Drummers need a pedal that strikes a bass drum with one foot. It has to answer quickly and evenly, stay where it is put, and adjust to the player with the drum key already in the bag. The product is a single bass drum pedal: a board for the foot, a beater that swings into the drum head, and a clamp that grips the drum's hoop.

It is played for hours at a time on carpet, wood and stage floors, and is packed and carried between rooms. It meets dust, sweat and careless feet, but no rain. The clamp is worked by hand from the player's side. The player must be able to set the beater's height, its rest angle and the strength of the return. For the same foot speed, the beater should move faster as it nears the drum.

| Need | Target or limit |
|---|---|
| Yearly volume | 50,000 |
| Drum hoop | 22 inch drum, 290 mm outside radius, 5 to 12 mm thick |
| Beater shafts to be accepted | 6.35 mm round |
| Player's drum key | for 5.5 mm square heads |
| Beater swing, rest to drum head | at least 40° |
| Toe travel for that swing | at most 40 mm |
| Gain in beater speed over the stroke, at steady foot speed | at least 20% |
| Force at the toe to hold the beater on the head | adjustable over at least 25 to 45 N |
| Strike height above the floor | adjustable over at least 315 to 345 mm |
| Hard stroke on the footboard | 300 N |
| Weight on the heel end | 700 N |
| Space on the floor | at most 400 × 170 mm |
| Mass | at most 2.2 kg |
| Life | 5 million strokes |

# The design

**What the foot and the drum ask for**

Two loads govern the structure. A hard stroke puts 300 N on the board, and I assume that all of it may land at the toe, so the drive must carry 300 N. A player who stands on the heel end puts 700 N there, at worst on the hinge. A third load comes from the clamp: a hand on a short cross bar turns a screw with about 2 Nm.

The strike height comes next. I put the shaft 186.5 mm above the floor and the beater's centre 149 mm along the rod. With the rod 10° past upright at the drum, the centre strikes at 331 mm. A shaft at 150 mm would make a shorter frame, but the rod would need a reach of about 186 mm, and the head's inertia would rise by more than half. The taller frame is worth it.

**From toe to beater**

A webbing strap would be quiet and simple. But 133 mm of 15 × 1.5 mm webbing, with a modulus near 1.5 GPa, stretches 1.2 mm at 300 N, which is 2.5° of beater. A rigid link doesn't stretch, but its leverage follows the sine of one crank, so I can't shape the stroke freely. I choose a bought roller chain, ISO 606 04C with 6.35 mm pitch: 19 links and two connecting links.

The chain lies in a smooth groove on a cam. A round cam would keep the beater's speed in step with the foot. Mine has a track of three arcs, with radii of 78, 28 and 12 mm, set off the shaft's centre. The chain's lever falls from 36.8 mm at rest to 27.4 mm at the drum, which gives 36.8 / 27.4 = 1.34 in speed. The chain also pulls more squarely on the board as the toe falls, which adds about 10%, so the beater gains about 1.47 in all. Over a 45° swing the toe moves about 26 mm.

About 32 mm of chain still lies on the cam when the beater meets the drum, so the link in the cam's eye hardly turns there, and the eye can be part of the aluminium casting. The eye at the toe turns on every stroke. It gets its own block of hardened sintered steel.

**Two posts**

A single post would leave the shaft overhung by about 51 mm. That gives 300 × 51 = 15 Nm, or 300 MPa in an 8 mm journal. Two posts with 608 ball bearings, 103 mm between centres, bring it down to 300 × 103 / 4 = 7.7 Nm in a 10 mm hexagon, about 74 MPa. The hexagon also drives the cam without a key.

Posts, hoop lip, clamp ears and spring lug are one aluminium A380 die casting. At this volume the die is justified. It asks for walls of about 3 mm, draft, and posts cored from below. Only the bearing seats and the other working holes are machined.

The footboard, heel block, cam, rocker and clamp lever are die cast too. The board narrows toward the toe to pass between the posts. It turns on a 6 mm steel pin in two acetal bushes.

**Return spring**

The space between the posts belongs to the cam and the board, so the spring stands outside one post. It pulls on a rocker of 22 mm radius through a hanger on an acetal roller. The wire is 2 mm, the coil 15 mm across with 21 turns, which gives about 3.5 N/mm. At the drum it is stretched 15.7 mm and pulls 55 N on a lever of 17.8 mm. That is 0.98 Nm, or 36 N at the chain. A threaded rod through the frame's lug moves 8 mm each way, for about 18 to 53 N at the toe. A flat on the rod keeps it from twisting the spring.

**Holding the hoop and the floor**

A screw pressing straight down on the hoop would put the hand under the toe, next to the drum. I use a lever pinned in the frame, with an M8 T screw 40 mm behind the pivot. At 2 Nm the screw pushes with about 1.8 kN, and a crowned rubber pad under the nose presses the hoop with about 3 kN. The crown rolls as the lever tilts, so thin and thick hoops both meet rubber. At the end of the stroke the board clears the cross bar by 7 mm.

Frame and heel block need a tie. With 700 N on the hinge, 23 mm ahead of the heel pad, it bends with about 14 Nm. Two 6 mm wires would see 330 MPa. A 2.5 mm S235 plate with two pressed beads sees about 120 MPa and gives the feet a broad base. It is stamped and powder coated. Ribbed rubber pads are bonded underneath.

**The beater**

The chain's 300 N on a 27.4 mm lever is 8.2 Nm, or 55 N at the beater. The 6.35 mm rod bends with 55 × 138 = 7.6 Nm at its holder, about 300 MPa. Soft wire could take a set, so the rod is 23MnB4, hardened and chromed. An ABS head is moulded round its knurl, with a felt face at one end and a plastic face at the other. Turning the rod half round changes the sound. The felt is crowned to 50 mm radius because the rod leans at impact.

Two M6 bolts with 5.5 mm square heads set the rod and the rocker. Bearings, chain, nuts and the common screws are bought.

**Assembly**

The first bearing goes into the frame. The cam is held between the posts while the shaft passes through it from the spring side, then the second bearing, end screw and set screw follow. Next come the clamp lever, its pin and the T screw. The plate is screwed on, then the heel block with the board already pinned to it, and the pads cover the plate's ends. The chain is joined at both eyes. Rocker, roller, hanger, tension rod and spring follow, and the beater goes in last.

**Check against the brief**

- Hoops of 5 to 12 mm: met; the jaw opens to 12.8 mm and closes to under 1 mm.
- Beater shaft: met, 6.5 mm socket. Drum key: met, 5.5 mm squares.
- Swing: met at the delivered setting, 45°. A rest set more than 5° further forward misses it.
- Toe travel: met, about 26 mm. Speed gain: met, about 47%.
- Toe force: met by calculation, about 18 to 53 N.
- Strike height: met. The rod rises 23 mm with its socket still full, to about 353 mm, and slides down well past 315 mm.
- Hard stroke and heel load: met by calculation, with the stresses above and about 50 MPa in the footboard, which yields at 160. The plate yields at 235, the shaft above 350, and the rod at 640 if its drawing asks for class 8.8, as it must.
- Floor space: met, 346 × 149 mm. Mass: met, about 1.9 kg.
- Staying put: grip on carpet, wood and stage floors is still to be tested.
- Dust and sweat: not shown. A plain 608 bearing is open, so the order must name sealed ones, 608-2RS.
- Life: to be tested, above all the chain's eyes and the roller. Fatigue of the rod at its holder and of the spring's hooks has yet to be worked out.
- Yearly volume: the chosen processes suit 50,000; not costed.

Some weak spots stay open. The clamp's nose sees an estimated 97 MPa at 2 Nm, against a yield of 160. At 3 Nm it would see about 146, too close to yield, and nothing holds a hand to 2 Nm. The nose must get deeper or the cross bar shorter. There is no rear stop: a beater let go at the drum swings 42 to 47° behind its rest, and the chain is wound up at about 55°. With the rest set far back, the player must keep a foot on the board or the chain snatches. The frame needs a padded rear stop before release. Without a drum in front, the board goes on down until it lies on the clamp's cross bar.

Both bearings sit against fixed shoulders, so an error between the seats springs the posts, and end play isn't assured in production. One bearing must be left free to slide in its seat, with the frame's shoulder there set back. The board's ears clear the heel block's ledge by 1.3 mm, which paint, play and casting tolerance can reduce to about 0.75. The rod's key bolt holds by friction alone, the rocker's on a knurled band of the shaft, and their grip is still to be tested. When the spring is let right off, the upper nut must be kept down near the lug, clear of the spring's hook.

design.py (build123d, millimetres) builds the pieces and their assembly, and ends with product, the parts list, where each made piece names the folder of its shop programs. Its other words: bodies: what moves as one, the first standing still; joins: how the copies of a body hold; joints: a tree, each at 0 in the pose drawn; holds_by: the pair that keeps a setting, or hand, or load; loops: pins that close a linkage; followers: pushed along until they touch; springs: their two ends; order: each copy with the way it comes from, and how far; show: about six seconds of the product at work; comes_out: pulls right out; in_place: wound, tied or threaded where it sits; carries: the load of its use; yearly: how many are made in a year; spec: the ratings, loads, sizes and flows of such a product; turn: leaves its place by turning. Part 1 of 2:

FILE: design.py
import math
from itertools import pairwise

from build123d import *


DRAFT, CORE_DRAFT, WALL = 2, 3, 3.5
FOOTED = (Align.CENTER, Align.CENTER, Align.MIN)
OUTWARD, INWARD = Rot(-90, 0, 0), Rot(90, 0, 0)  # z to +y, z to -y

# Base plate and pads; outlines are the +y half
PAD_T, PLATE_T, GRIP_PITCH, GRIP_DEPTH, PAD_HOLE = 4, 2.5, 3.5, 1.8, 11
DECK = PAD_T + PLATE_T
PLATE_PLAN, PLATE_R = [(-60, 34), (-21, 61), (43, 61), (212, 37), (286, 33)], 8
BEAD_X, BEAD_Y, BEAD_TURN, BEAD_L, BEAD_W, BEAD_R = 127, 26, 2.5, 198, 8, 3
BEAD_H, BEAD_PLAY = 3, 0.4
SLOTS, SLOT_W, SPARE_HOLES, SPARE_D = [(52, 82), (113, 128)], 6, [(38, 0), (95, 0)], 4  # the holes take an optional helper spring
FRONT_PAD, HEEL_PAD = [(-58, 32), (-23, 55), (-2, 55)], [(243, 30), (282, 27)]
FRAME_SCREWS = [(33, -50), (33, 50), (-24, -29), (-24, 29)]
HEEL_SCREWS = [(216, 0), (252, -17), (252, 17)]
SINK_D, SINK_HOLE, TAP_DEPTH = 10, 6.5, 9  # for the countersunk head of JIS B1111 M5, whose cone ends within the plate

# Frame; heights from the plate
SHAFT_H, FRAME_Y, BOSS_Y = 180, 60, 59
SHAFT_Z = DECK + SHAFT_H
FOOT, FOOT_Y = [(-18.5, -1), (-17, 28), (1, 28), (14.5, 11.5), (40, 8), (41.5, -1)], 38
POST_Y, POST_LEAN, CHANNEL_H = 42, 0.8, 166
POST = [(8, 14.8, 13, 57.5), (40, 14.6, 11.5, 57.3), (78, 14.3, 8.5, 56.8), (122, 14, 8, 56.2), (155, 13.6, 10, 55.8), (180, 13.4, 10, 55.5)]  # height, half width, half crown, crown
BOSS_R, BOSS_TIP, POST_HOLE_H, POST_HOLE_D = 15.5, 141, 76, 6.5
BEARING_D, BEARING_W, BEARING_Y, SHOULDER_D, SEAT_D = 22, 7, 48, 18, 21.99  # bearing 608 in a K7 seat
LIP, HOOP_R, HOOP_STOP, LIP_T = [(-58, 33), (-22, 57), (-15, 57)], 290, -37, 5  # seat for the hoop of a 22 inch drum, 5 to 12 thick
STEP_X, STEP_H, SILL_T, SILL_X = -31, 8, 5, 21
CHEEK_Y, CHEEK_T, EAR_R = 19.3, 8, 6
SPRING_Y, LUG_H, LUG_T, LUG_PLAY = 75.7, 39, 7, 0.2

# Hoop clamp
PIVOT_X, PIVOT_H, PIVOT_D, PIVOT_L, PIVOT_TIGHT, TIGHT = -27, 17.5, 5, 45, 0.03, 0.05
LEVER_W, LEVER_HOLE, NOSE, TAIL, TAIL_TOP, NOSE_DROP = 30, 5.2, -31, 50, 10, 5  # from the pivot
NOSE_TIP = 2.5
JAW_SLOPE, THROAT, THROAT_R = 8.5, 21.5, 8  # the nose's underside rises to a round throat, clear of a thick hoop's edge
JAW_AT, JAW_L, JAW_W, JAW_T, JAW_R, JAW_CROWN, JAW_SEAT = 8.7, 14, 24, 3.7, 3, 28, 0.8  # the pad, from the nose's tip
JAW_SEAT_R = 0.5  # at the front and sides of the pad's pocket; behind, it runs out with the throat's radius
LEVER_RIB, LEVER_SLOT, LEVER_SLOT_X = 5.5, 5.5, (-5, 33)
FLUTE_W, FLUTE_FLOOR, FLUTE_END = 4.5, 3.5, -7  # two flutes core the nose from its back and leave the stretched side whole
T_ARM, T_SHANK, T_HEAD_D, T_HEAD_H, T_BAR_D, T_BAR_L, T_TURN = 40, 37, 11, 11, 6, 42, -50

# Heel block and footboard; the board's x runs from the hinge to the toe, its z out of the tread
HINGE_X, HINGE_H, HINGE_D, HINGE_L, HINGE_SINK = 220, 15, 6, 70, 8.5
BUSH_D, BUSH_L, BUSH_FLANGE, EAR_PLAY = 8, 7, 1, 0.5
HEEL_PLAN, HEEL_FRONT, HEEL_TOP, KNUCKLE_Y = [(232, 35.5), (284, 31.5)], 209, (19.5, 9), 26.5
LEDGE_H = 5  # the heel block's front ledge, 1.3 clear of the board's ears
BOARD_SLOPE, BOARD_TOP, BOARD_RIM, BOARD_EAR, BOARD_GAP, TOE = 33, 7, -4, 8, 9, 254
BOARD_EDGE = [(25, 35), (58, 35), (92, 40), (134, 46), (170, 40.5), (203, 28.5), (230, 23.5), (TOE, 21.5)]
BOARD_RIB_Y, BOARD_BOSSES = 11, [(54, 0), (123, 0), (202, 0), (154, -31), (154, 31)]
TOE_SCREW, TOE_HOLE, TOE_SINK = 242, 5.5, 11.2  # for ISO 10642 M5
TREAD = range(30, 230, 12)
EYE_X, EYE_Z, EYE_R, TONGUE_T = 262, -5, 3.2, 4.4  # both eyes take the place of an inner link of the 04C chain
BLOCK_W, BLOCK_H, BLOCK_TOP, NOTCH_W = 12, 7, 1.5, 5.6

# Chain, ISO 606 04C; headings are counted from +x toward +z
PITCH, CHAIN_PIN, CHAIN_BUSH, CHAIN_INNER, CHAIN_PLATE, CHAIN_H, PIN_HOLE = 6.35, 2.3, 3.3, 3.2, 0.75, 5.8, 2.4
ANCHOR, ANCHOR_HEADING = (19, 27), 172
TRACK = [(78, 30), (28, 77), (12, 55)]  # radius and angle of each arc of the cam's pitch line
SLACK = [166, 170, 174, 178, 182, 186, 191, 202, 229, 250, 256, 261, 266, 282, 295, 313, 340, 345, 320]

# Shaft, cam and beater
HEX, HEX_BORE, JOURNAL_D, SHAFT_END, SET_L = 10, 10.1, 8, 72, 6
CAM_NEAR, CAM_FAR, CAM_BACK, HOLDER_Y, HUB_R = 9.5, 6.5, [(1, -13.6), (11.9, -7.3), (23, 16)], 18.5, 11.5
GROOVE_W, GROOVE_MOUTH, FLANGE_INSET, FLANGE_SPAN = 8.4, 9.4, 0.2, (0.16, 0.86)  # the chain's groove; its flanges span this part of the track
NEAR_POCKET = [(-10, 9), (-2, 8.5), (7.5, 8), (7.5, 18), (-3, 21.5)]  # along and across the rod
FAR_POCKETS = [[(-31, 5), (-29.5, 13.5), (-22.5, 21), (-11.5, 23.5), (-11.5, 8), (-9, 4), (-9, -3), (-6.5, -9.5)],
               [(6.5, -9), (24.5, 3.5), (24.5, 9.5), (11.5, 17.5), (11.5, 8), (9, 4), (9, -3)]]
ROD_D, SOCKET_D, SOCKET_L, ROD_Y, ROD_OFFSET, ROD_SLOPE = 6.35, 6.5, 21, 12, 13.5, 30  # socket for a 1/4 inch beater rod
ROD_L, ROD_IN_HEAD, REACH, LEAST_REACH, KEY_AT = 200, 17.5, 149, 52, -2
HEAD_D, HEAD_END_D, HEAD_L, HEAD_SEAT, FACE_H = 42, 38, 31, 4, 5
FELT_D, FELT_H, FELT_CROWN = 34, 11, 50
FELT_T, CARRIER_FLANGE, CARRIER_WALL = 5, 2, 3
KEY_L, KEY_THREAD, KEY_BOSS, KEY_COLLAR, KEY_SQUARE, KEY_H = 10, 9, 10.5, (9, 3), 5.5, 7  # square for a drum key

# Return spring, on the far side
ROCKER_Y, ROCKER_T, ROCKER_R, ROCKER_HUB, ROCKER_HEAD = 60, 12, 22, 9.5, 12
ROLLER_D, ROLLER_BORE, ROLLER_L, HANGER_T, HANGER_L, HANGER_EYE, HOOK_HOLE = 11, 7, 5, 2, 15, 12, 3
RUNOUT_D, RUNOUT_L = 5.2, 1.2  # clears the roller screw's plain neck, so that its shoulder seats
HANGER_PLAY, ROLLER_SOCKET = (HANGER_EYE - ROLLER_D) / 2, (4, 3)
SPRING_D, SPRING_WIRE, SPRING_COILS, SPRING_FREE, SPRING_REST = 15, 2, 21, 66, 74
TENSION_L, TENSION_THREAD, TENSION_EYE, TENSION_FLAT, NUT_H, HOOK_SAG = 60, 52, 4, 2, 13.8, 0.4
LET_UP, DRAW_DOWN = SPRING_REST - SPRING_FREE, 8  # of the tension rod: until the spring is slack, and to the thread's end

REST, SWING, OVER_SWING, BACK_SWING = 25, 70, 97, 30  # forward to rest, to the drum head, and until the board lies on the T bar; back until the chain is wound up


def both(half):
    """A whole outline from its +y half."""
    return [(x, -y) for x, y in half] + half[::-1]


def toward(heading, length=1):
    return Vector(length, 0).rotate(Axis.Z, heading)


def heading(a, b):
    return math.degrees(math.atan2(b.Y - a.Y, b.X - a.X)) % 360


def meet(a, to_a, b, to_b):
    """The point at these distances from a and b, to the right of the line between them."""
    span = (b - a).length
    return a + toward(heading(a, b) - math.degrees(math.acos((to_a**2 + span**2 - to_b**2) / (2 * to_a * span))), to_a)


def turned(profile):
    """A round piece about z from its (radius, height) outline."""
    with BuildPart() as piece:
        with BuildSketch(Plane.XZ):
            Polygon(*profile, align=None)
        revolve(axis=Axis.Z)
    return piece.part


def pin_profile(d, length, edge=0.5):
    return [(0, 0), (d / 2 - edge, 0), (d / 2, edge), (d / 2, length - edge), (d / 2 - edge, length), (0, length)]


HINGE_PIN, CLAMP_PIN = pin_profile(HINGE_D + TIGHT, HINGE_L), pin_profile(PIVOT_D + PIVOT_TIGHT, PIVOT_L)
CROSS_BAR, BEATER_ROD, TENSION_ROD = pin_profile(T_BAR_D + TIGHT, T_BAR_L, 1), pin_profile(ROD_D, ROD_L), pin_profile(6, TENSION_L, 0.7)


def screw_cores(places, depth):
    with BuildPart() as cores:
        with Locations(*places):
            Cone(1.85, 1.85 - depth / 18, depth, align=FOOTED)
    return cores.part


def screw_holes(places):
    """M5 holes in an underside, chamfered to the size of the plate's holes."""
    with BuildPart() as holes:
        with Locations(*places):
            Cylinder(2.5, TAP_DEPTH, align=FOOTED)
            Cylinder(2.1, TAP_DEPTH + 1.5, align=FOOTED)
            Cone(SINK_HOLE / 2, 0, SINK_HOLE / 2, align=FOOTED)
    return holes.part


def plate_outline():
    with BuildSketch() as outline:
        Polygon(*both(PLATE_PLAN), align=None)
        fillet(outline.vertices(), PLATE_R)
    return outline.sketch


def beads(play=0):
    """The plate's two beads, standing on z = 0; with play, their room in the heel block."""
    height = BEAD_H + play
    with BuildPart() as pair:
        with BuildSketch():
            for side in (1, -1):
                with Locations((BEAD_X, side * BEAD_Y)):
                    RectangleRounded(BEAD_L + 2 * height, BEAD_W + 2 * height, BEAD_R + height, rotation=-side * BEAD_TURN)
        extrude(amount=height, taper=45)
    return pair.part


def make_base_plate():
    with BuildPart() as plate:
        extrude(plate_outline(), PLATE_T)
        add(Pos(0, 0, PLATE_T) * beads())
        add(beads(), mode=Mode.SUBTRACT)
        with BuildSketch():
            for start, end in SLOTS:
                SlotCenterPoint(((start + end) / 2, 0), (end, 0), SLOT_W)
            with Locations(*SPARE_HOLES):
                Circle(SPARE_D / 2)
        extrude(amount=PLATE_T, mode=Mode.SUBTRACT)
        with Locations(*FRAME_SCREWS, *HEEL_SCREWS):
            Cylinder(SINK_HOLE / 2, PLATE_T, align=FOOTED, mode=Mode.SUBTRACT)
            Cone(SINK_D / 2, 0, SINK_D / 2, align=FOOTED, mode=Mode.SUBTRACT)
    return plate.part


def make_pad(plan):
    """Ribbed across, and open over the screws; z = 0 is the bonded face."""
    front, rear = plan[0][0], plan[-1][0]
    with BuildPart() as pad:
        with BuildSketch() as outline:
            Polygon(*both(plan), align=None)
            fillet(outline.vertices(), 4)
        extrude(amount=-PAD_T, taper=8)
        with BuildSketch(Plane.XZ), Locations(((front + rear) / 2, -PAD_T)):
            with GridLocations(GRIP_PITCH, 0, int((rear - front) / GRIP_PITCH) - 1, 1):
                Polygon((-1.3, 0), (1.3, 0), (0.3, GRIP_DEPTH), (-0.3, GRIP_DEPTH), align=None)
        extrude(amount=FRAME_Y, both=True, mode=Mode.SUBTRACT)
        with BuildSketch(), Locations(*[(x, y) for x, y in FRAME_SCREWS + HEEL_SCREWS if front < x < rear]):
            Circle(PAD_HOLE / 2)
        extrude(amount=-PAD_T, taper=-CORE_DRAFT, mode=Mode.SUBTRACT)
    return pad.part


POST_FACE = Plane((0, POST_Y, 0), z_dir=(0, 1, -math.tan(math.radians(POST_LEAN))))


def post():
    """The +y post: crowned, with waisted bevels, under a teardrop boss."""
    with BuildPart() as piece:
        for z, half, crown, y in POST:
            with BuildSketch(Plane.XY.offset(z)):
                with BuildLine():
                    side = [(crown, y - crown / 6), (half - 0.3, y - 6.5), (half, POST_Y - 1)]
                    Polyline(*side, *[(-x, y) for x, y in side[::-1]])
                    ThreePointArc((-crown, side[0][1]), (0, y), side[0])
                make_face()
        loft()
        with BuildPart() as boss:
            for y, r, cheek, tip in ((POST_Y, BOSS_R + 0.5, 13, BOSS_TIP - 3), (BOSS_Y + 0.5, BOSS_R - 0.5, 11, BOSS_TIP)):
                with BuildSketch(Plane.XZ.offset(-y)):
                    with BuildLine():
                        ThreePointArc((r, SHAFT_H), (0, SHAFT_H + r), (-r, SHAFT_H))
                        for side in (1, -1):
                            Spline((side * r, SHAFT_H), (side * cheek, SHAFT_H - 24), (0, tip), tangents=((0, -1), (-side, -0.7)))
                    make_face()
            loft()
            with BuildSketch(Plane.YZ):
                with BuildLine():
                    Polyline((BOSS_Y - 3.5, BOSS_TIP - 3), (0, BOSS_TIP - 3), (0, SHAFT_H + 20), (BOSS_Y, SHAFT_H + 20), (BOSS_Y, SHAFT_H - 8))
                    TangentArc((BOSS_Y, SHAFT_H - 8), (BOSS_Y - 3.5, BOSS_TIP - 3), tangent=(0, -1))
                make_face()
            extrude(amount=20, both=True, mode=Mode.INTERSECT)
            fillet(boss.edges().filter_by(lambda e: e.center().Y > BOSS_Y - 3 and (abs(e.center().X) > 1 or e.center().Z > SHAFT_H)), 1.8)
        split(bisect_by=POST_FACE)
        for z, d, depth in ((SHAFT_H, BEARING_D - 0.6, BOSS_Y - BEARING_Y - 0.5), (SHAFT_H, SHOULDER_D - 0.4, 15), (POST_HOLE_H, POST_HOLE_D + 0.2, 10)):
            with BuildSketch(Plane.XZ.offset(-BOSS_Y)), Locations((0, z)):
                Circle(d / 2)
            extrude(amount=depth, taper=DRAFT, mode=Mode.SUBTRACT)
    return piece.part


def post_channel():
    # The hollow on the inner side of the +y post, cored up through the foot
    with BuildPart() as channel:
        with BuildSketch() as plan:
            Polygon((-11.5, 35), (11.5, 35), (11.5, 49.5), (6, 54.3), (-6, 54.3), (-11.5, 49.5), align=None)
            fillet(plan.vertices(), 4)
        extrude(amount=CHANNEL_H, taper=POST_LEAN)
        fillet(channel.faces().sort_by(Axis.Z)[-1].edges(), 1.2)
        split(bisect_by=POST_FACE)
    return channel.part


def foot():
    with BuildPart() as piece:
        with BuildSketch(Plane.XZ.offset(-FOOT_Y)) as side:
            Polygon(*FOOT, align=None)
            fillet(side.vertices().filter_by(lambda v: v.Y > 0), 3)
        extrude(amount=30, dir=(-0.02, 1, -0.04))
        with BuildSketch(), Locations((0, (FOOT_Y + FRAME_Y) / 2 + 0.25)):
            Rectangle(100, FRAME_Y - FOOT_Y - 0.5)
        extrude(amount=30, taper=1.5, mode=Mode.INTERSECT)
        fillet(piece.faces().sort_by(Axis.Y)[-1].edges().filter_by(lambda e: e.center().Z > 1), 1.5)
    return piece.part


def foot_pocket():
    # Cores the +y foot and the step before it from below
    with BuildPart() as pocket:
        with BuildSketch(Plane.XZ):
            Polygon((-30, -1), (30, -1), (30, 5), (12, 7.5), (-1.5, 23), (-13.5, 23), (-14.3, 4), (-30, 4), align=None)
        extrude(amount=-FRAME_Y)
        with BuildSketch() as plan:
            Polygon((-27.5, 36), (-19, 36), (-19, POST_Y - 0.5), (27.5, POST_Y - 0.5), (27.5, 56), (-17, 56), (-27.5, 48), align=None)
            fillet(plan.vertices(), 2)
        extrude(amount=25, taper=DRAFT, mode=Mode.INTERSECT)
        fillet(pocket.edges().filter_by(lambda e: e.bounding_box().min.Z > 3), 0.6)
    return pocket.part


def frame_casting():
    """Both posts, joined by the sill under the clamp."""
    with BuildPart() as frame:
        with BuildSketch() as lip:
            Polygon(*both(LIP), align=None)
            fillet(lip.vertices().sort_by(Axis.X)[:2], 5)
        extrude(amount=STEP_H - 1.3, taper=CORE_DRAFT)
        with Locations((HOOP_STOP, 0, LIP_T + HOOP_R)):  # the seat ends in a ramp, which stops the hoop
            Cone(HOOP_R - 2, HOOP_R, 3, rotation=(0, -90, 0), align=FOOTED, mode=Mode.SUBTRACT)
        with Locations((HOOP_STOP - 3, 0, LIP_T + HOOP_R)):
            Cylinder(HOOP_R, 30, rotation=(0, -90, 0), align=FOOTED, mode=Mode.SUBTRACT)
        with BuildSketch():
            Polygon(*both([(-16, FOOT_Y + 2), (SILL_X, FOOT_Y + 2)]), align=None)
        extrude(amount=SILL_T, taper=CORE_DRAFT)
        with BuildPart(mode=Mode.PRIVATE) as cheek:  # carries the clamp's pin
            with BuildSketch(Plane.XZ) as side:
                front = PIVOT_X - EAR_R
                Polygon((front - 0.5, 13), (HOOP_STOP - 3.5, LIP_T), (HOOP_STOP - 3.5, 0), (SILL_X - 1, 0), (SILL_X - 2, 9), (front + 0.3, PIVOT_H + EAR_R + 2), align=None)
                fillet(side.vertices().sort_by(Axis.Y)[-1], EAR_R - 0.5)
            extrude(amount=-FOOT_Y)
            with BuildSketch(), Locations((0, CHEEK_Y)):
                Rectangle(100, CHEEK_T)
            extrude(amount=30, taper=DRAFT, mode=Mode.INTERSECT)
            with BuildSketch():
                Polygon((STEP_X, CHEEK_Y), (-17, CHEEK_Y), (-17, 55.5), (-22, 55.5), (STEP_X, 49.5), align=None)
            extrude(amount=STEP_H, taper=CORE_DRAFT)
        for part, mode in ((cheek.part, Mode.ADD), (foot(), Mode.ADD), (post(), Mode.ADD), (foot_pocket(), Mode.SUBTRACT), (post_channel(), Mode.SUBTRACT)):
            add([part, mirror(part, Plane.XZ, mode=Mode.PRIVATE)], mode=mode)
        with BuildPart():  # lug for the tension rod
            with BuildSketch(Plane.XZ.offset(-54.5)), Locations((0, LUG_H)):
                RectangleRounded(19, LUG_T + 0.7, 2)
            extrude(amount=-32, taper=1)
            with BuildSketch(), Locations((0, SPRING_Y - 20)):
                SlotCenterToCenter(34, 22, rotation=90)
            extrude(amount=50, mode=Mode.INTERSECT)
        add(screw_cores(FRAME_SCREWS, STEP_H - 1.5), mode=Mode.SUBTRACT)
    return frame.part


def tension_section(play=0):
    """The half-moon of the tension rod."""
    with BuildSketch() as section:
        Circle(3 + play)
        split(bisect_by=Plane.XZ.offset(-TENSION_FLAT - play))
    return section.sketch


def make_frame():
    with BuildPart() as frame:
        add(frame_casting())
        with Locations((0, 0, SHAFT_H)):
            Cylinder(SHOULDER_D / 2, 2 * FRAME_Y, rotation=(90, 0, 0), mode=Mode.SUBTRACT)
            with GridLocations(0, 2 * (BEARING_Y + 10), 1, 2):
                Cylinder(SEAT_D / 2, 20, rotation=(90, 0, 0), mode=Mode.SUBTRACT)
        with Locations((PIVOT_X, 0, PIVOT_H)):
            Cylinder(PIVOT_D / 2, 2 * FOOT_Y, rotation=(90, 0, 0), mode=Mode.SUBTRACT)
        extrude(Pos(0, SPRING_Y, LUG_H) * tension_section(LUG_PLAY), LUG_T, both=True, mode=Mode.SUBTRACT)
        add(screw_holes(FRAME_SCREWS), mode=Mode.SUBTRACT)
    return frame.part


LEVER_UNDERSIDE = [(NOSE, -NOSE_DROP), (NOSE + THROAT, THROAT * math.tan(math.radians(JAW_SLOPE)) - NOSE_DROP), (-3, -8), (6, -8), (T_ARM - 12, -2.5), (TAIL, 3.5)]
JAW = Pos(NOSE, 0, -NOSE_DROP) * Rot(0, -JAW_SLOPE, 0) * Pos(JAW_AT, 0, JAW_SEAT)  # the floor of the pad's pocket


def lever_side():
    """The lever's side outline, in its x and z."""
    tip = (NOSE, NOSE_TIP - NOSE_DROP)
    with BuildSketch() as side:
        with BuildLine():
            Polyline(tip, *LEVER_UNDERSIDE, (TAIL, TAIL_TOP), (0, TAIL_TOP))
            TangentArc((0, TAIL_TOP), tip, tangent=(-1, 0))
        make_face()
        fillet(side.vertices().sort_by_distance(LEVER_UNDERSIDE[1])[0], THROAT_R)
    return Plane.XZ * side.sketch


def jaw_pocket():
    """Holds the pad at its front and sides, and runs out behind it, where the nose is bent most; z = 0 is its floor."""
    with BuildPart() as pocket:
        with BuildSketch(), Locations((JAW_L / 2, 0)):
            RectangleRounded(2 * (JAW_L + JAW_SEAT_R), JAW_W + 2 * JAW_SEAT_R, JAW_R + JAW_SEAT_R)
        extrude(amount=-JAW_T, taper=-JAW_SLOPE - CORE_DRAFT)
        with BuildSketch(Plane.XZ), Locations((0, -THROAT_R)):
            SlotCenterToCenter(JAW_L, 2 * THROAT_R)
        extrude(amount=JAW_W, both=True, mode=Mode.INTERSECT)
        fillet(pocket.faces().sort_by(Axis.Z)[-1].edges().sort_by(Axis.X)[:-1], JAW_SEAT_R)
    return pocket.part


def lever_casting():
    """The screw lifts the tail, and the nose comes down on the hoop; the origin is the pivot."""
    with BuildPart() as lever:
        extrude(lever_side(), LEVER_W, both=True)
        with BuildSketch(Plane.XY.offset(-8)) as plan:
            Polygon(*both([(NOSE + 0.1, LEVER_W / 2), (15, LEVER_W / 2), (TAIL - 0.1, 9)]), align=None)
            fillet(plan.vertices(), 6)
        extrude(amount=20, taper=DRAFT, mode=Mode.INTERSECT)
        with BuildPart(mode=Mode.SUBTRACT) as hollow:
            front, rear = LEVER_SLOT_X
            with BuildSketch(Plane.XY.offset(-8)), Locations(((front + rear) / 2, 0)), GridLocations(0, LEVER_RIB + LEVER_SLOT, 1, 2):
                RectangleRounded(rear - front, LEVER_SLOT, 2.2)
            extrude(amount=8 + TAIL_TOP - WALL, taper=CORE_DRAFT)
            fillet(hollow.edges().group_by(Axis.Z)[-1], 0.8)
        with BuildPart(mode=Mode.SUBTRACT) as flutes:
            with BuildSketch(Plane.XY.offset(TAIL_TOP)), Locations(((NOSE + FLUTE_END) / 2, 0)), GridLocations(0, LEVER_RIB + LEVER_SLOT, 1, 2):
                RectangleRounded(FLUTE_END - NOSE, FLUTE_W, 2)
            extrude(amount=FLUTE_FLOOR - TAIL_TOP, taper=CORE_DRAFT)
            fillet(flutes.edges().group_by(Axis.Z)[0], 1.2)
        add(JAW * jaw_pocket(), mode=Mode.SUBTRACT)
        with Locations((T_ARM, 0, -2)):
            Cone(2.5, 3.2, TAIL_TOP + 2, align=FOOTED, mode=Mode.SUBTRACT)
    return lever.part


def make_clamp_lever():
    with BuildPart() as lever:
        add(lever_casting())
        Cylinder(LEVER_HOLE / 2, LEVER_W, rotation=(90, 0, 0), mode=Mode.SUBTRACT)
        with Locations((T_ARM, 0)):
            Cylinder(4, 30, mode=Mode.SUBTRACT)
    return lever.part

def make_jaw_pad():
    """Rubber of 85 Shore A, crowned so that it rolls onto the hoop as the lever tilts; z = 0 is the bonded face."""
    with BuildPart() as pad:
        with BuildSketch():
            RectangleRounded(JAW_L, JAW_W, JAW_R)
        extrude(amount=-2 * JAW_T, taper=DRAFT)
        with Locations((0, 0, JAW_CROWN - JAW_T)):
            Cylinder(JAW_CROWN, 2 * JAW_W, rotation=(90, 0, 0), mode=Mode.INTERSECT)
    return pad.part


T_PROFILE = [(0, 0), (2.8, 0), (4, 1.2), (4, T_SHANK), (T_HEAD_D / 2 - 0.5, T_SHANK), (T_HEAD_D / 2, T_SHANK + 0.5),
             (T_HEAD_D / 2, T_SHANK + T_HEAD_H - 0.8), (T_HEAD_D / 2 - 0.8, T_SHANK + T_HEAD_H), (0, T_SHANK + T_HEAD_H)]
T_BAR_Z = T_SHANK + T_HEAD_H / 2


def make_clamp_screw():
    with BuildPart() as screw:
        add(turned(T_PROFILE))
        with Locations((0, 0, T_BAR_Z)):
            Cylinder(T_BAR_D / 2, 2 * T_HEAD_D, rotation=(0, 90, 0), mode=Mode.SUBTRACT)
    return screw.part


def heel_casting():
    (front, _), (rear, _) = HEEL_PLAN
    with BuildPart() as heel:
        with BuildSketch() as plan:
            Polygon(*both(HEEL_PLAN), align=None)
            fillet(plan.vertices().sort_by(Axis.X)[2:], 8)
            fillet(plan.vertices().sort_by(Axis.X)[:2], 2.5)
        extrude(amount=HEEL_TOP[0] + 1, taper=4)
        top = Plane((front, 0, HEEL_TOP[0]), z_dir=(HEEL_TOP[1] - HEEL_TOP[0], 0, front - rear))
        split(bisect_by=top)
        fillet(heel.faces().sort_by(Axis.Z)[-1].edges(), 1.5)
        with BuildPart():  # knuckle
            with BuildSketch(Plane.XZ) as side:
                Polygon((HEEL_FRONT + 0.5, 0), (front + 4, 0), (front + 4, HEEL_TOP[0] - 2), (HINGE_X - 5.5, HINGE_H + 8), align=None)
                fillet(side.vertices().sort_by(Axis.Y)[-1], 6.5)
            extrude(amount=30, both=True)
            with BuildSketch(), Locations((HINGE_X, 0)):
                Rectangle(60, 2 * KNUCKLE_Y + 1)
            extrude(amount=25, taper=DRAFT, mode=Mode.INTERSECT)
        with BuildSketch(), Locations(((HEEL_FRONT + front + 4) / 2, 0)):
            RectangleRounded(front + 4 - HEEL_FRONT, 69, 2)
        extrude(amount=LEDGE_H, taper=CORE_DRAFT)
        with BuildPart(mode=Mode.SUBTRACT) as hollow:
            with BuildSketch() as plan:
                Polygon(*both([(HEEL_FRONT + 6.5, KNUCKLE_Y - 6), (front + 4, KNUCKLE_Y - 6), (front + 4, 31), (rear - WALL, 27.5)]), align=None)
                with Locations(HEEL_SCREWS[0]):
                    Circle(4.5, mode=Mode.SUBTRACT)
                fillet(plan.vertices(), 2.5)
            extrude(amount=HEEL_TOP[0] + 2, taper=CORE_DRAFT)
            split(bisect_by=top.offset(WALL))
            with BuildSketch(), Locations(*HEEL_SCREWS[1:]):
                Circle(4.5)
            extrude(amount=HEEL_TOP[0], taper=-CORE_DRAFT, mode=Mode.SUBTRACT)
            fillet(hollow.faces().sort_by(Axis.Z)[-1].edges(), 1)
        add([screw_cores(HEEL_SCREWS, TAP_DEPTH + 1), beads(BEAD_PLAY)], mode=Mode.SUBTRACT)
    return heel.part


def make_heel():
    with BuildPart() as heel:
        add(heel_casting())
        with Locations((HINGE_X, 0, HINGE_H)):
            Cylinder(BUSH_D / 2, 80, rotation=(90, 0, 0), mode=Mode.SUBTRACT)
        add(screw_holes(HEEL_SCREWS), mode=Mode.SUBTRACT)
    return heel.part


def make_bush():
    # z = 0 is the flange's shoulder
    r, seat = HINGE_D / 2 + 0.15, BUSH_D / 2 + 0.04
    return turned([(r, -BUSH_FLANGE), (seat + 2, -BUSH_FLANGE), (seat + 2, 0), (seat, 0), (seat, BUSH_L - 0.3), (seat - 0.3, BUSH_L), (r, BUSH_L)])


def board_plan(z, inset, heel):
    """The board's outline at height z, inset all round and cut off at x = heel."""
    edge = [(heel, BOARD_EDGE[0][1] - inset), *[(x, y - inset) for x, y in BOARD_EDGE[:-1]], (TOE - inset, BOARD_EDGE[-1][1] - inset)]
    with BuildSketch() as plan:
        with BuildLine():
            Spline(*edge)
            Spline(*[(x, -y) for x, y in edge])
            for x, y in (edge[0], edge[-1]):
                Line((x, -y), (x, y))
        make_face()
        fillet(plan.vertices().sort_by(Axis.X)[2:], 9 - inset)
    return Pos(0, 0, z) * plan.sketch


def board_side():
    """The board's side outline, with the ear round its hinge."""
    with BuildSketch(Plane.XZ) as side:
        Polygon((0, BOARD_TOP + 1), (0, -8), (4, -8), (10, BOARD_RIM), (TOE + 1, BOARD_RIM), (TOE + 1, BOARD_TOP + 1), align=None)
        with Locations((0, BOARD_TOP - BOARD_EAR + 0.3)):
            Circle(BOARD_EAR)
    return side.sketch


def board_casting():
    low, under = BOARD_TOP - 2 * BOARD_EAR, BOARD_TOP - WALL
    with BuildPart() as board:
        loft([board_plan(low, -0.2, -10), board_plan(BOARD_TOP, 0.35, -10)])
        fillet(board.faces().sort_by(Axis.Z)[-1].edges().filter_by(lambda e: e.center().X > 0), 1.2)
        extrude(board_side(), 60, both=True, mode=Mode.INTERSECT)
        with BuildSketch(Plane.XY.offset(low)), Locations((BOARD_GAP - 15, 0)):
            RectangleRounded(30, 2 * (KNUCKLE_Y + BUSH_FLANGE + EAR_PLAY), 1)
        extrude(amount=20, taper=-DRAFT, mode=Mode.SUBTRACT)
        with BuildPart(mode=Mode.SUBTRACT) as hollow:  # between walls, ribs and bosses
            loft([board_plan(low, 2.6, BOARD_GAP + 4), board_plan(under, 3.4, BOARD_GAP + 5)])
            with BuildPart(mode=Mode.SUBTRACT):
                with BuildSketch(Plane.XY.offset(under + 1)), Locations((TOE / 2, 0)), GridLocations(0, 2 * BOARD_RIB_Y, 1, 2):
                    Rectangle(TOE, 4)
                extrude(amount=-12, taper=CORE_DRAFT)
                with BuildSketch(Plane.XZ):
                    Polygon((15, under + 0.5), (36, BOARD_RIM - 1), (TOE, BOARD_RIM - 1), (TOE, under + 0.5), align=None)
                extrude(amount=20, both=True, mode=Mode.INTERSECT)
            with Locations(*[(x, y, 0.5 if y else -2) for x, y in BOARD_BOSSES]):
                Cone(3.4, 3.9, 7, align=FOOTED, mode=Mode.SUBTRACT)
            with Locations((TOE_SCREW, 0, BLOCK_TOP)):
                Cone(6.5, 7, 4, align=FOOTED, mode=Mode.SUBTRACT)
            with Locations((TOE_SCREW - 18, 0, 0)):
                Cone(4, 4.4, 4, align=FOOTED, mode=Mode.SUBTRACT)
            fillet(hollow.faces().sort_by(Axis.Z)[-1].edges(), 0.6)
        with Locations((TOE_SCREW - 18, 0, 0)):
            Cone(2.2, 1.8, 3.5, align=FOOTED, mode=Mode.SUBTRACT)
        with BuildSketch(Plane.XY.offset(BOARD_RIM)), Locations((TOE - 2, 0)):  # notch that keys the chain block
            Rectangle(8, NOTCH_W)
        extrude(amount=BLOCK_TOP - BOARD_RIM, taper=4, mode=Mode.SUBTRACT)
        edge = Edge.make_spline([Vector(p) for p in BOARD_EDGE])
        with BuildSketch(Plane.XY.offset(BOARD_TOP)):
            for x in TREAD:
                with Locations((x, 0)):
                    SlotOverall(2 * edge.intersect(Plane.YZ.offset(x))[0].Y - 16, 6, rotation=90)
        extrude(amount=0.8, taper=20)
    return board.part


def make_footboard():
    with BuildPart() as board:
        add(board_casting())
        Cylinder(HINGE_D / 2, 80, rotation=(90, 0, 0), mode=Mode.SUBTRACT)
        with Locations(*[side * Pos(0, 0, -HINGE_L / 2 - 1) for side in (OUTWARD, INWARD)]):
            Cone(HINGE_SINK / 2 + 1, 0, HINGE_SINK / 2 + 1, align=FOOTED, mode=Mode.SUBTRACT)
        with Locations((TOE_SCREW, 0, BOARD_TOP)):
            CounterSinkHole(TOE_HOLE / 2, TOE_SINK / 2, counter_sink_angle=90)
    return board.part


def block_side():
    """The chain block's side outline, in the board's x and z."""
    heel, low = TOE_SCREW - BLOCK_W / 2, BLOCK_TOP - BLOCK_H
    with BuildSketch() as side:
        Polygon((heel, BLOCK_TOP), (heel, low), (TOE - 4, low), (EYE_X - 0.7, EYE_Z - EYE_R + 0.1), (EYE_X, EYE_Z + 2), (TOE, BLOCK_TOP), align=None)
        with Locations((EYE_X, EYE_Z)):
            Circle(EYE_R)
        fillet(side.vertices().filter_by(lambda v: v.X < EYE_X and (v.Y > EYE_Z or v.X < TOE)), 1)
    return Plane.XZ * side.sketch


def block_compact():
    """Joins the chain to the toe. Its hardened eye is the bush of the chain's last pin."""
    shoulder, end = TOE_SCREW + BLOCK_W / 2, EYE_X + 2 * EYE_R
    with BuildPart() as block:
        extrude(block_side(), BLOCK_W / 2, both=True)
        with BuildSketch() as plan:
            Polygon(*both([(0, BLOCK_W), (shoulder, BLOCK_W), (shoulder, TONGUE_T / 2), (end, TONGUE_T / 2)]), align=None)
            fillet(plan.vertices().filter_by(lambda v: v.X < end and abs(v.Y) < TONGUE_T), 1)
        extrude(amount=20, both=True, mode=Mode.INTERSECT)
        with Locations((EYE_X, 0, EYE_Z)):
            Cylinder(PIN_HOLE / 2, BLOCK_W, rotation=(90, 0, 0), mode=Mode.SUBTRACT)
    return block.part


def make_chain_block():
    with BuildPart() as block:
        add(block_compact())
        with Locations((TOE_SCREW, 0, BLOCK_TOP)):
            Hole(TOE_HOLE / 2)
    return block.part


def track(inset=0):
    """The chain's pitch line on the cam, or a line inside it."""
    point, way = Vector(ANCHOR) + toward(ANCHOR_HEADING + 90, inset), toward(ANCHOR_HEADING)
    with BuildLine() as line:
        for radius, angle in TRACK:
            arc = JernArc(point, way, radius - inset, angle)
            point, way = arc @ 1, arc % 1
    return line.wire()


def cam_outline(inset):
    edge = track(inset)
    with BuildSketch() as outline:
        with BuildLine():
            add(edge)
            Polyline(edge @ 1, *CAM_BACK, edge @ 0)
        make_face()
    return outline.sketch


def cam_flanges():
    """The rim that the groove is sunk in: bevelled to the near face, and ending short of the eye, so that the connecting link comes out."""
    with BuildPart() as rim:
        for y, more in ((0.3 - CAM_NEAR, 3.7), (-CAM_FAR, 0.25), (0, 0), (CAM_FAR, 0.25)):
            edge = track(FLANGE_INSET + more).trim(*FLANGE_SPAN)
            with BuildSketch(Plane.XZ.offset(-y)):
                with BuildLine():
                    add(edge)
                    Polyline(edge @ 1, (-28, -11), (16, 19), edge @ 0)
                make_face()
        loft(ruled=True)
    return rim.part


def cam_groove():
    """The chain's plates ride on its floor, and its walls lean out to lead the chain in."""
    out, ahead, floor = toward(ROD_SLOPE + 90, 80), toward(ROD_SLOPE, -8), CHAIN_H / 2 + 0.05
    with BuildPart() as groove:
        for y, inset in ((-GROOVE_MOUTH, 0), (-GROOVE_W, floor), (GROOVE_W, floor), (GROOVE_MOUTH, 0)):
            edge = track(inset).trim(FLANGE_SPAN[0] - 0.08, FLANGE_SPAN[1] + 0.06)
            with BuildSketch(Plane.XZ.offset(-y / 2)):
                with BuildLine():
                    add(edge)
                    Polyline(edge @ 1, edge @ 1 + ahead, edge @ 1 + ahead + out, edge @ 0 + out, edge @ 0)
                make_face()
        loft(ruled=True)
    return groove.part


def cam_pocket(y, outline, depth):
    """A pocket in the face of the cam at y."""
    with BuildPart() as pocket:
        with BuildSketch(Plane.XZ.offset(-y)) as plan:
            Polygon(*outline, align=None, rotation=ROD_SLOPE)
            fillet(plan.vertices(), 1.5)
        extrude(amount=math.copysign(depth, y), taper=CORE_DRAFT)
        fillet(pocket.faces().sort_by(Axis.Y)[0 if y > 0 else -1].edges(), 0.6)
    return pocket.part


HOLDER = Rot(0, -ROD_SLOPE, 0)  # x along the rod, z across it
SOCKET = HOLDER * Pos(0, ROD_Y, ROD_OFFSET) * Rot(0, 90, 0)
KEY_HOLE, SET_HOLE = HOLDER * Pos(KEY_AT, ROD_Y, ROD_OFFSET), HOLDER * Pos(0, ROD_Y, 0) * Rot(180, 0, 0)


def socket_core(reach):
    """The tapered pin that cores the rod's socket."""
    with BuildPart() as core, Locations(SOCKET * Pos(0, 0, -SOCKET_L / 2)):
        Cone(2.3, 2.3 + reach / 50, reach, align=FOOTED)
    return core.part


def cam_casting():
    """Chain track and beater holder in one; the origin is on the shaft."""
    with BuildPart() as cam:
        body = Plane.XZ * cam_outline(CHAIN_H / 2 + 0.5)
        extrude(body, CAM_NEAR, dir=(0, -1, 0), taper=DRAFT)
        extrude(body, CAM_FAR, dir=(0, 1, 0), taper=DRAFT)
        add(cam_flanges())
        add(cam_groove(), mode=Mode.SUBTRACT)
        with BuildSketch(Plane.XZ):  # the eye that holds the chain, with a gusset behind it
            with Locations(ANCHOR):
                Circle(EYE_R)
            Polygon((15.5, 23), (22.5, 15.5), (ANCHOR[0] + EYE_R - 0.1, ANCHOR[1]), (ANCHOR[0] - EYE_R + 0.1, ANCHOR[1]), align=None)
        extrude(amount=TONGUE_T / 2, both=True)
        with BuildSketch(Plane.XZ.offset(CAM_NEAR)) as recess:
            with BuildLine():
                Polyline((-16, 3), (-16, -10.5), (-30, -10.5))
                RadiusArc((-30, -10.5), (-16, 3), 40)
            make_face()
            fillet(recess.vertices(), 0.8)
        extrude(amount=-1.5, taper=15, mode=Mode.SUBTRACT)
        add(cam_pocket(-CAM_NEAR, NEAR_POCKET, CAM_NEAR + 4.5), mode=Mode.SUBTRACT)
        add([cam_pocket(CAM_FAR, outline, CAM_FAR + CAM_NEAR - 5) for outline in FAR_POCKETS], mode=Mode.SUBTRACT)
        with BuildSketch(Plane.XZ.offset(1 - CAM_FAR)) as holder:
            end, low, high = SOCKET_L / 2, ROD_OFFSET - 6, ROD_OFFSET + 6
            Polygon((-8, -3), (-4.5, -HUB_R), (4.5, -HUB_R), (8, -3), (8, low - 3), (end, low), (end, high), (KEY_AT + 5, ROD_OFFSET + KEY_BOSS - 0.5),
                    (KEY_AT - 5, ROD_OFFSET + KEY_BOSS + 0.5), (-end, high), (-end, low), (-8, low - 3), align=None, rotation=ROD_SLOPE)
            fillet(holder.vertices(), 1.5)
        extrude(amount=CAM_FAR - 1 - HOLDER_Y, taper=DRAFT)
        add(socket_core(SOCKET_L + 1), mode=Mode.SUBTRACT)
        with BuildSketch(Plane.XZ):
            Circle(HEX / 2 - 0.6)
        extrude(amount=HOLDER_Y, both=True, taper=-1.5, mode=Mode.SUBTRACT)
    return cam.part


def make_cam():
    with BuildPart() as cam:
        add(cam_casting())
        with BuildSketch(Plane.XZ):
            RegularPolygon(HEX_BORE / 2, 6, major_radius=False, rotation=ROD_SLOPE)
        extrude(amount=HOLDER_Y, both=True, mode=Mode.SUBTRACT)
        with Locations((ANCHOR[0], 0, ANCHOR[1])):
            Cylinder(PIN_HOLE / 2, 10, rotation=(90, 0, 0), mode=Mode.SUBTRACT)
        with Locations(SOCKET):
            Cylinder(SOCKET_D / 2, SOCKET_L + 2, mode=Mode.SUBTRACT)
        for place, d in ((KEY_HOLE, 6), (SET_HOLE, 5)):
            with Locations(place):
                Cylinder(d / 2, 15, align=FOOTED, mode=Mode.SUBTRACT)
    return cam.part


NEAR_JOURNAL, FIT_D, ROCKER_SEAT_D, END_TAP = BEARING_W - 0.2, JOURNAL_D + 0.005, JOURNAL_D - 0.05, 12  # journals k5
BAND_D, BAND = 7.7, (SHAFT_END - 9.5, SHAFT_END - 2.5)  # knurled for the rocker's bolt, and sunk so that the bearing passes over it


def make_shaft():
    """Along z, the rocker's end up."""
    near, step, r = -BEARING_Y - NEAR_JOURNAL, BEARING_Y + BEARING_W, FIT_D / 2
    seat, band = ROCKER_SEAT_D / 2, BAND_D / 2
    with BuildPart() as shaft:
        with BuildSketch():
            RegularPolygon(HEX / 2, 6, major_radius=False)
        extrude(amount=SHAFT_END, both=True)
        add(turned([(0, near), (r - 0.4, near), (r, near + 0.4), (r, -BEARING_Y), (HEX, -BEARING_Y), (HEX, BEARING_Y), (r, BEARING_Y), (r, step),
                    (seat, step + 0.5), (seat, BAND[0] - 0.5), (band, BAND[0]), (band, BAND[1]), (seat, BAND[1] + 0.5), (seat, SHAFT_END - 0.5),
                    (seat - 0.5, SHAFT_END), (0, SHAFT_END)]), mode=Mode.INTERSECT)
        with Locations((0, 0, near)):
            Cylinder(2.5, END_TAP, align=FOOTED, mode=Mode.SUBTRACT)
            Cylinder(2.1, END_TAP + 2.5, align=FOOTED, mode=Mode.SUBTRACT)
    return shaft.part


def make_link(inner):
    """Two plates with two bushes or two pins; from the origin along x."""
    y = CHAIN_INNER / 2 if inner else CHAIN_INNER / 2 + CHAIN_PLATE + 0.05
    r = CHAIN_H / 2 if inner else CHAIN_H / 2 - 0.3
    with BuildPart() as link:
        with BuildSketch(Plane.XZ.offset(y), Plane.XZ.offset(-y - CHAIN_PLATE)):
            with Locations((0, 0), (PITCH, 0)):
                Circle(r)
            with Locations((PITCH / 2, 0)):
                Rectangle(PITCH, 1.4 * r)
        extrude(amount=CHAIN_PLATE)
        with Locations((0, 0), (PITCH, 0)):
            if inner:
                Cylinder(CHAIN_BUSH / 2, 2 * y, rotation=(90, 0, 0))
                Cylinder(PIN_HOLE / 2, 10, rotation=(90, 0, 0), mode=Mode.SUBTRACT)
            else:
                Cylinder(CHAIN_PIN / 2, 2 * (y + CHAIN_PLATE + 0.7), rotation=(90, 0, 0))
    return link.part


def make_connecting_link():
    with BuildPart() as link:
        add(make_link(False))
        outside = Plane.XZ.offset(-CHAIN_INNER / 2 - 2 * CHAIN_PLATE - 0.05)
        with BuildSketch(outside):
            SlotCenterPoint((PITCH / 2, 0), (PITCH, 0), 4.4)
            with Locations((PITCH, 0)):
                Rectangle(2 * PITCH, 1.2, mode=Mode.SUBTRACT)
        extrude(amount=-0.5)
        with BuildSketch(outside), Locations((0, 0), (PITCH, 0)):
            Circle(CHAIN_PIN / 2)
        extrude(amount=-1.3)
    return link.part


def make_beater_head():
    """A barrel about z with a web across its middle, moulded round the rod, which comes in along -x."""
    end, seat = HEAD_L / 2, HEAD_L / 2 - HEAD_SEAT
    with BuildPart() as head:
        with BuildSketch(Plane.XZ):
            with BuildLine():
                ThreePointArc((HEAD_END_D / 2, -end), (HEAD_D / 2, 0), (HEAD_END_D / 2, end))
                Polyline((HEAD_END_D / 2, end), (0, end), (0, -end), (HEAD_END_D / 2, -end))
            make_face()
        revolve(axis=Axis.Z)
        with BuildPart(mode=Mode.PRIVATE) as hollow:
            with Locations((0, 0, 1.5)):
                Cone(FELT_D / 2 - 0.2, FELT_D / 2 + 0.1, end - 1.5, align=FOOTED)
            Cylinder(ROD_D / 2 + 3, HEAD_D, rotation=(0, 90, 0), mode=Mode.SUBTRACT)
            for turn in (0, 90):
                with BuildSketch():
                    Rectangle(HEAD_D, 2.8, rotation=turn)
                extrude(amount=seat, taper=1.5, mode=Mode.SUBTRACT)
            fillet(hollow.edges().filter_by(lambda e: e.center().Z < seat - 0.1), 0.6)
        add([hollow.part, mirror(hollow.part, Plane.XY, mode=Mode.PRIVATE)], mode=Mode.SUBTRACT)
        add(ROD_IN_PLACE * make_beater_rod(), mode=Mode.SUBTRACT)
    return head.part


ROD_IN_PLACE = Pos(ROD_IN_HEAD - ROD_L, 0, 0) * Rot(0, 90, 0)


def make_beater_rod():
    return turned(BEATER_ROD)


def make_beater_face():
    """The domed plastic face; z = 0 lies on the head's rim."""
    rim, spigot = HEAD_END_D / 2, FELT_D / 2
    with BuildPart() as face:
        with BuildSketch(Plane.XZ):
            with BuildLine():
                Spline((rim, 0), (rim - 4, FACE_H - 1.3), (0, FACE_H), tangents=((-0.05, 1), (-1, 0)))
                Polyline((0, FACE_H), (0, FACE_H - WALL), (spigot - 6, 1.5), (spigot - 2.5, 0), (spigot - 2.3, 0.3 - HEAD_SEAT), (spigot - 0.1, 0.3 - HEAD_SEAT), (spigot, 0), (rim, 0))
            make_face()
        revolve(axis=Axis.Z)
    return face.part


def felt_dome(inset, low=0):
    """The felt's crowned outside, or a dome so far inside it, from the height low upward."""
    r, lean = FELT_D / 2 - inset, math.tan(math.radians(DRAFT))
    with BuildPart() as dome:
        with BuildSketch(Plane.XZ) as section:
            Polygon((0, low), (r - low * lean, low), (r - FELT_H * lean, FELT_H), (0, FELT_H), align=None)
            with Locations((0, FELT_H - FELT_CROWN)):
                Circle(FELT_CROWN - inset, mode=Mode.INTERSECT)
            fillet(section.vertices().sort_by(Axis.Y)[-2], max(FELT_T + 0.5 - inset, 0.5))
        revolve(axis=Axis.Z)
    return dome.part


def make_felt():
    """A cap pressed from sheet, crowned so that it meets the drum with its face when the rod leans."""
    with BuildPart() as felt:
        add(felt_dome(0))
        add(felt_dome(FELT_T), mode=Mode.SUBTRACT)
    return felt.part


def make_felt_carrier():
    # Backs the whole felt and lies on the head's ribs; z = 0 is the felt's rim
    with BuildPart() as carrier:
        with BuildSketch():
            Circle(FELT_D / 2)
        extrude(amount=-CARRIER_FLANGE, taper=DRAFT)
        add(felt_dome(FELT_T))
        add(felt_dome(FELT_T + CARRIER_WALL, -CARRIER_FLANGE), mode=Mode.SUBTRACT)
    return carrier.part


KEY_PROFILE = [(0, 0), (2.3, 0), (3, 0.7), (3, KEY_L), (KEY_COLLAR[0] / 2, KEY_L), (KEY_COLLAR[0] / 2, KEY_L + KEY_COLLAR[1]),
               (3.6, KEY_L + KEY_COLLAR[1]), (3.6, KEY_L + KEY_COLLAR[1] + KEY_H - 0.7), (2.7, KEY_L + KEY_COLLAR[1] + KEY_H), (0, KEY_L + KEY_COLLAR[1] + KEY_H)]


def make_key_bolt():
    with BuildPart() as bolt:
        add(turned(KEY_PROFILE))
        with BuildSketch(Plane.XY.offset(KEY_L + KEY_COLLAR[1])):
            Circle(KEY_COLLAR[0])
            Rectangle(KEY_SQUARE, KEY_SQUARE, mode=Mode.SUBTRACT)
        extrude(amount=KEY_H, mode=Mode.SUBTRACT)
    return bolt.part


def rocker_casting():
    """z runs outward along the shaft from the inner face; the arm points to +y."""
    with BuildPart() as rocker:
        with BuildSketch() as outline:
            Polygon((-6.5, -ROCKER_HEAD), (6.5, -ROCKER_HEAD), (ROCKER_HUB + 0.5, 0), (5, ROCKER_R + 6), (-5, ROCKER_R + 6), (-ROCKER_HUB - 0.5, 0), align=None)
            fillet(outline.vertices(), 4)
        extrude(amount=ROCKER_T, taper=DRAFT)
        with BuildSketch():
            Circle(6.2)
        extrude(amount=BEARING_Y + BEARING_W - ROCKER_Y, taper=DRAFT)
        with BuildSketch(Plane.XY.offset(ROCKER_T)), Locations((0, ROCKER_R / 2 + 1)):
            RectangleRounded(7, 9, 2)
        extrude(amount=WALL - ROCKER_T, taper=CORE_DRAFT, mode=Mode.SUBTRACT)
        fillet(rocker.edges().filter_by_position(Axis.Z, WALL - 0.1, WALL + 0.1).filter_by(Plane.XY), 1)
        fillet(rocker.faces().filter_by(Plane.XY).sort_by(Axis.Z)[1].inner_wires()[0].edges(), 0.6)
        with BuildSketch():
            Circle(JOURNAL_D / 2 - 0.7)
            with Locations((0, ROCKER_R)):
                Circle(1.6)
        extrude(amount=ROCKER_T, both=True, taper=-DRAFT, mode=Mode.SUBTRACT)
    return rocker.part

def make_rocker():
    with BuildPart() as rocker:
        add(rocker_casting())
        Hole(JOURNAL_D / 2)
        with Locations((0, ROCKER_R, ROCKER_T)):
            CounterBoreHole(2.5, RUNOUT_D / 2, RUNOUT_L)
        with Locations((0, 0, ROCKER_T / 2)):
            Cylinder(3, 15, rotation=(90, 0, 0), align=FOOTED, mode=Mode.SUBTRACT)
    return rocker.part


ROLLER_THREAD = (-8, -0.8)
ROLLER_SCREW = [(0, -8), (1.9, -8), (2.5, -7.4), (2.5, 0), (ROLLER_BORE / 2, 0), (ROLLER_BORE / 2, ROLLER_L + 0.4), (7, ROLLER_L + 0.4),
                (7, ROLLER_L + 3), (6.2, ROLLER_L + 3.8), (0, ROLLER_L + 3.8)]


def make_roller_screw():
    with BuildPart() as screw:
        add(turned(ROLLER_SCREW))
        with BuildSketch(Plane.XY.offset(ROLLER_SCREW[-1][1])):
            RegularPolygon(ROLLER_SOCKET[0] / 2, 6, major_radius=False)
        extrude(amount=-ROLLER_SOCKET[1], mode=Mode.SUBTRACT)
    return screw.part


def hanger_outline():
    with BuildSketch() as outline:
        Circle(ROLLER_D / 2 + 4.5)
        with Locations((0, HANGER_L)):
            Circle(HOOK_HOLE / 2 + 3.5)
        make_hull()
    return outline.sketch


def make_roller():
    r, rim = ROLLER_BORE / 2 + 0.1, ROLLER_D / 2
    return turned([(r, 0), (rim + 2, 0), (rim + 2, 2.2), (rim, 2.2), (rim - 0.05, ROLLER_L), (r, ROLLER_L)])


def make_hanger():
    with BuildPart() as hanger:
        extrude(hanger_outline(), HANGER_T)
        Hole(HANGER_EYE / 2)
        with Locations((0, HANGER_L)):
            Hole(HOOK_HOLE / 2)
    return hanger.part


def make_spring():
    r = SPRING_D / 2
    return turned([(r - SPRING_WIRE, 0), (r, 0), (r, SPRING_L), (r - SPRING_WIRE, SPRING_L)])


def make_tension_rod():
    with BuildPart() as rod:
        add(turned(TENSION_ROD))
        split(bisect_by=Plane.XZ.offset(-TENSION_FLAT))
        with Locations((0, 0, TENSION_L - TENSION_EYE)):
            Cylinder(HOOK_HOLE / 2, 10, rotation=(90, 0, 0), mode=Mode.SUBTRACT)
    return rod.part


def socket_screw(profile, key, depth):
    with BuildPart() as screw:
        add(turned(profile))
        with BuildSketch():
            RegularPolygon(key / 2, 6, major_radius=False)
        extrude(amount=-depth, mode=Mode.SUBTRACT)
    return screw.part


def make_toe_screw():
    return socket_screw([(0, -20), (2, -20), (2.5, -19.5), (2.5, -3.1), (TOE_SINK / 2, 0), (0, 0)], 3, 2.3)


def make_set_screw():
    return socket_screw([(0, -SET_L), (1.9, -SET_L), (2.5, 0.6 - SET_L), (2.5, 0), (0, 0)], 2.5, 2.3)


def cross_recess(top):
    with BuildPart() as recess:
        with BuildSketch(Plane.XZ, Plane.YZ), Locations((0, top)):
            Polygon((-2.8, 0.1), (-0.8, -2.7), (0.8, -2.7), (2.8, 0.1), align=None)
        extrude(amount=0.55, both=True)
    return recess.part


def make_base_screw():
    """Countersunk head, cross recess, M5 x 10; z = 0 is the rim of the cone."""
    rim = SINK_D / 2
    with BuildPart() as screw:
        add(turned([(0, -9.7), (2, -9.7), (2.5, -9.2), (2.5, 2.5 - rim), (rim, 0), (rim, 0.3), (0, 0.3)]))
        add(cross_recess(0.3), mode=Mode.SUBTRACT)
    return screw.part


def make_end_screw():
    """Truss head, cross recess, M5 x 10."""
    with BuildPart() as screw:
        with BuildSketch(Plane.XZ):
            with BuildLine():
                Polyline((0, 3.1), (0, -10), (2, -10), (2.5, -9.5), (2.5, 0), (5.9, 0), (5.9, 0.7))
                RadiusArc((5.9, 0.7), (0, 3.1), -8.5)
            make_face()
        revolve(axis=Axis.Z)
        add(cross_recess(3.1), mode=Mode.SUBTRACT)
    return screw.part


def make_lock_nut():
    with BuildPart() as nut:
        with BuildSketch():
            RegularPolygon(4, 6, major_radius=False)
        extrude(amount=4.7)
        Cylinder(3.75, 6.2, align=FOOTED)
        Hole(2.5)
    return nut.part


def make_ring(bore, outside, width):
    return turned([(bore / 2, 0), (outside / 2, 0), (outside / 2, width), (bore / 2, width)])


# The chain in the x-z plane, from the cam's eye to the toe's
AXLE, HINGE = Vector(0, SHAFT_Z), Vector(HINGE_X, DECK + HINGE_H)
EYE = HINGE + toward(180 - BOARD_SLOPE, EYE_X) + toward(90 - BOARD_SLOPE, EYE_Z)
PINS = [AXLE + Vector(ANCHOR)]
for way in SLACK:
    PINS.append(PINS[-1] + toward(way, PITCH))
PINS += [meet(PINS[-1], PITCH, EYE, PITCH), EYE]
LINKS = [heading(a, b) for a, b in pairwise(PINS)]


def taut(swing, free):
    """The bend of each link when the beater has swung so far; the link named free follows the footboard."""
    line, pin, ways = track(), AXLE + Vector(ANCHOR).rotate(Axis.Z, swing), []
    for a, b in pairwise(line.position_at(k * PITCH / line.length) for k in range(int(line.length / PITCH) + 1)):
        strand = heading(pin, meet(pin, (len(LINKS) - len(ways)) * PITCH, HINGE, (EYE - HINGE).length))
        if strand < heading(a, b) + swing:
            break
        ways.append(heading(a, b) + swing)
        pin += toward(ways[-1], PITCH)
    strand = heading(pin, meet(pin, (len(LINKS) - len(ways)) * PITCH, HINGE, (EYE - HINGE).length))
    turns = [swing] + [way - drawn for way, drawn in zip(ways + [strand] * len(LINKS), LINKS)]
    return {f"link {k}": (b - a + 180) % 360 - 180 for k, (a, b) in enumerate(pairwise(turns), 1) if k != free}


def hang(swing):
    """The hanger's turn on its roller when the rocker has swung so far."""
    return {"hanger": heading(AXLE + toward(swing - REST - 90, ROCKER_R), ROD_EYE) - SPRING_WAY - swing}


def stroke(swing, seconds):
    return {"move": {"beater": swing, **hang(swing), **taut(swing, 1)}, "seconds": seconds, "steady": True}


ON_DECK, ON_SHAFT = Pos(0, 0, DECK), Pos(0, 0, SHAFT_Z)
ON_HINGE = Pos(HINGE_X, 0, DECK + HINGE_H)
ON_BOARD = ON_HINGE * Rot(0, BOARD_SLOPE, 0) * Rot(0, 0, 180)
ON_PIVOT = Pos(PIVOT_X, 0, DECK + PIVOT_H)
ON_T = Pos(PIVOT_X + T_ARM, 0, DECK + SILL_T) * Rot(0, 0, T_TURN)
ON_HEAD = ON_SHAFT * HOLDER * Pos(REACH, ROD_Y, ROD_OFFSET)
ON_FELT = ON_HEAD * Rot(180, 0, 0) * Pos(0, 0, HEAD_L / 2 - HEAD_SEAT + CARRIER_FLANGE)
ON_ROCKER = ON_SHAFT * Rot(0, REST, 0)
ROLLER, HOOK_DROP = AXLE + toward(-REST - 90, ROCKER_R), HANGER_PLAY + HANGER_L + HOOK_SAG
ROD_EYE = AXLE - Vector(0, ROCKER_R + HOOK_DROP + SPRING_REST)
SPRING_WAY, SPRING_L = heading(ROLLER, ROD_EYE), (ROLLER - ROD_EYE).length - HOOK_DROP
HOOK = ROLLER + toward(SPRING_WAY, HOOK_DROP)
ON_ROLLER = Pos(ROLLER.X, 0, ROLLER.Y) * Rot(0, 270 - SPRING_WAY, 0)  # z along the spring
ROD_END_Z = ROD_EYE.Y + HOOK_SAG + TENSION_EYE - TENSION_L
LUG_Z = DECK + LUG_H
ON_LINKS = [Pos(p.X, 0, p.Y) * Rot(0, -way, 0) for p, way in zip(PINS, LINKS)]
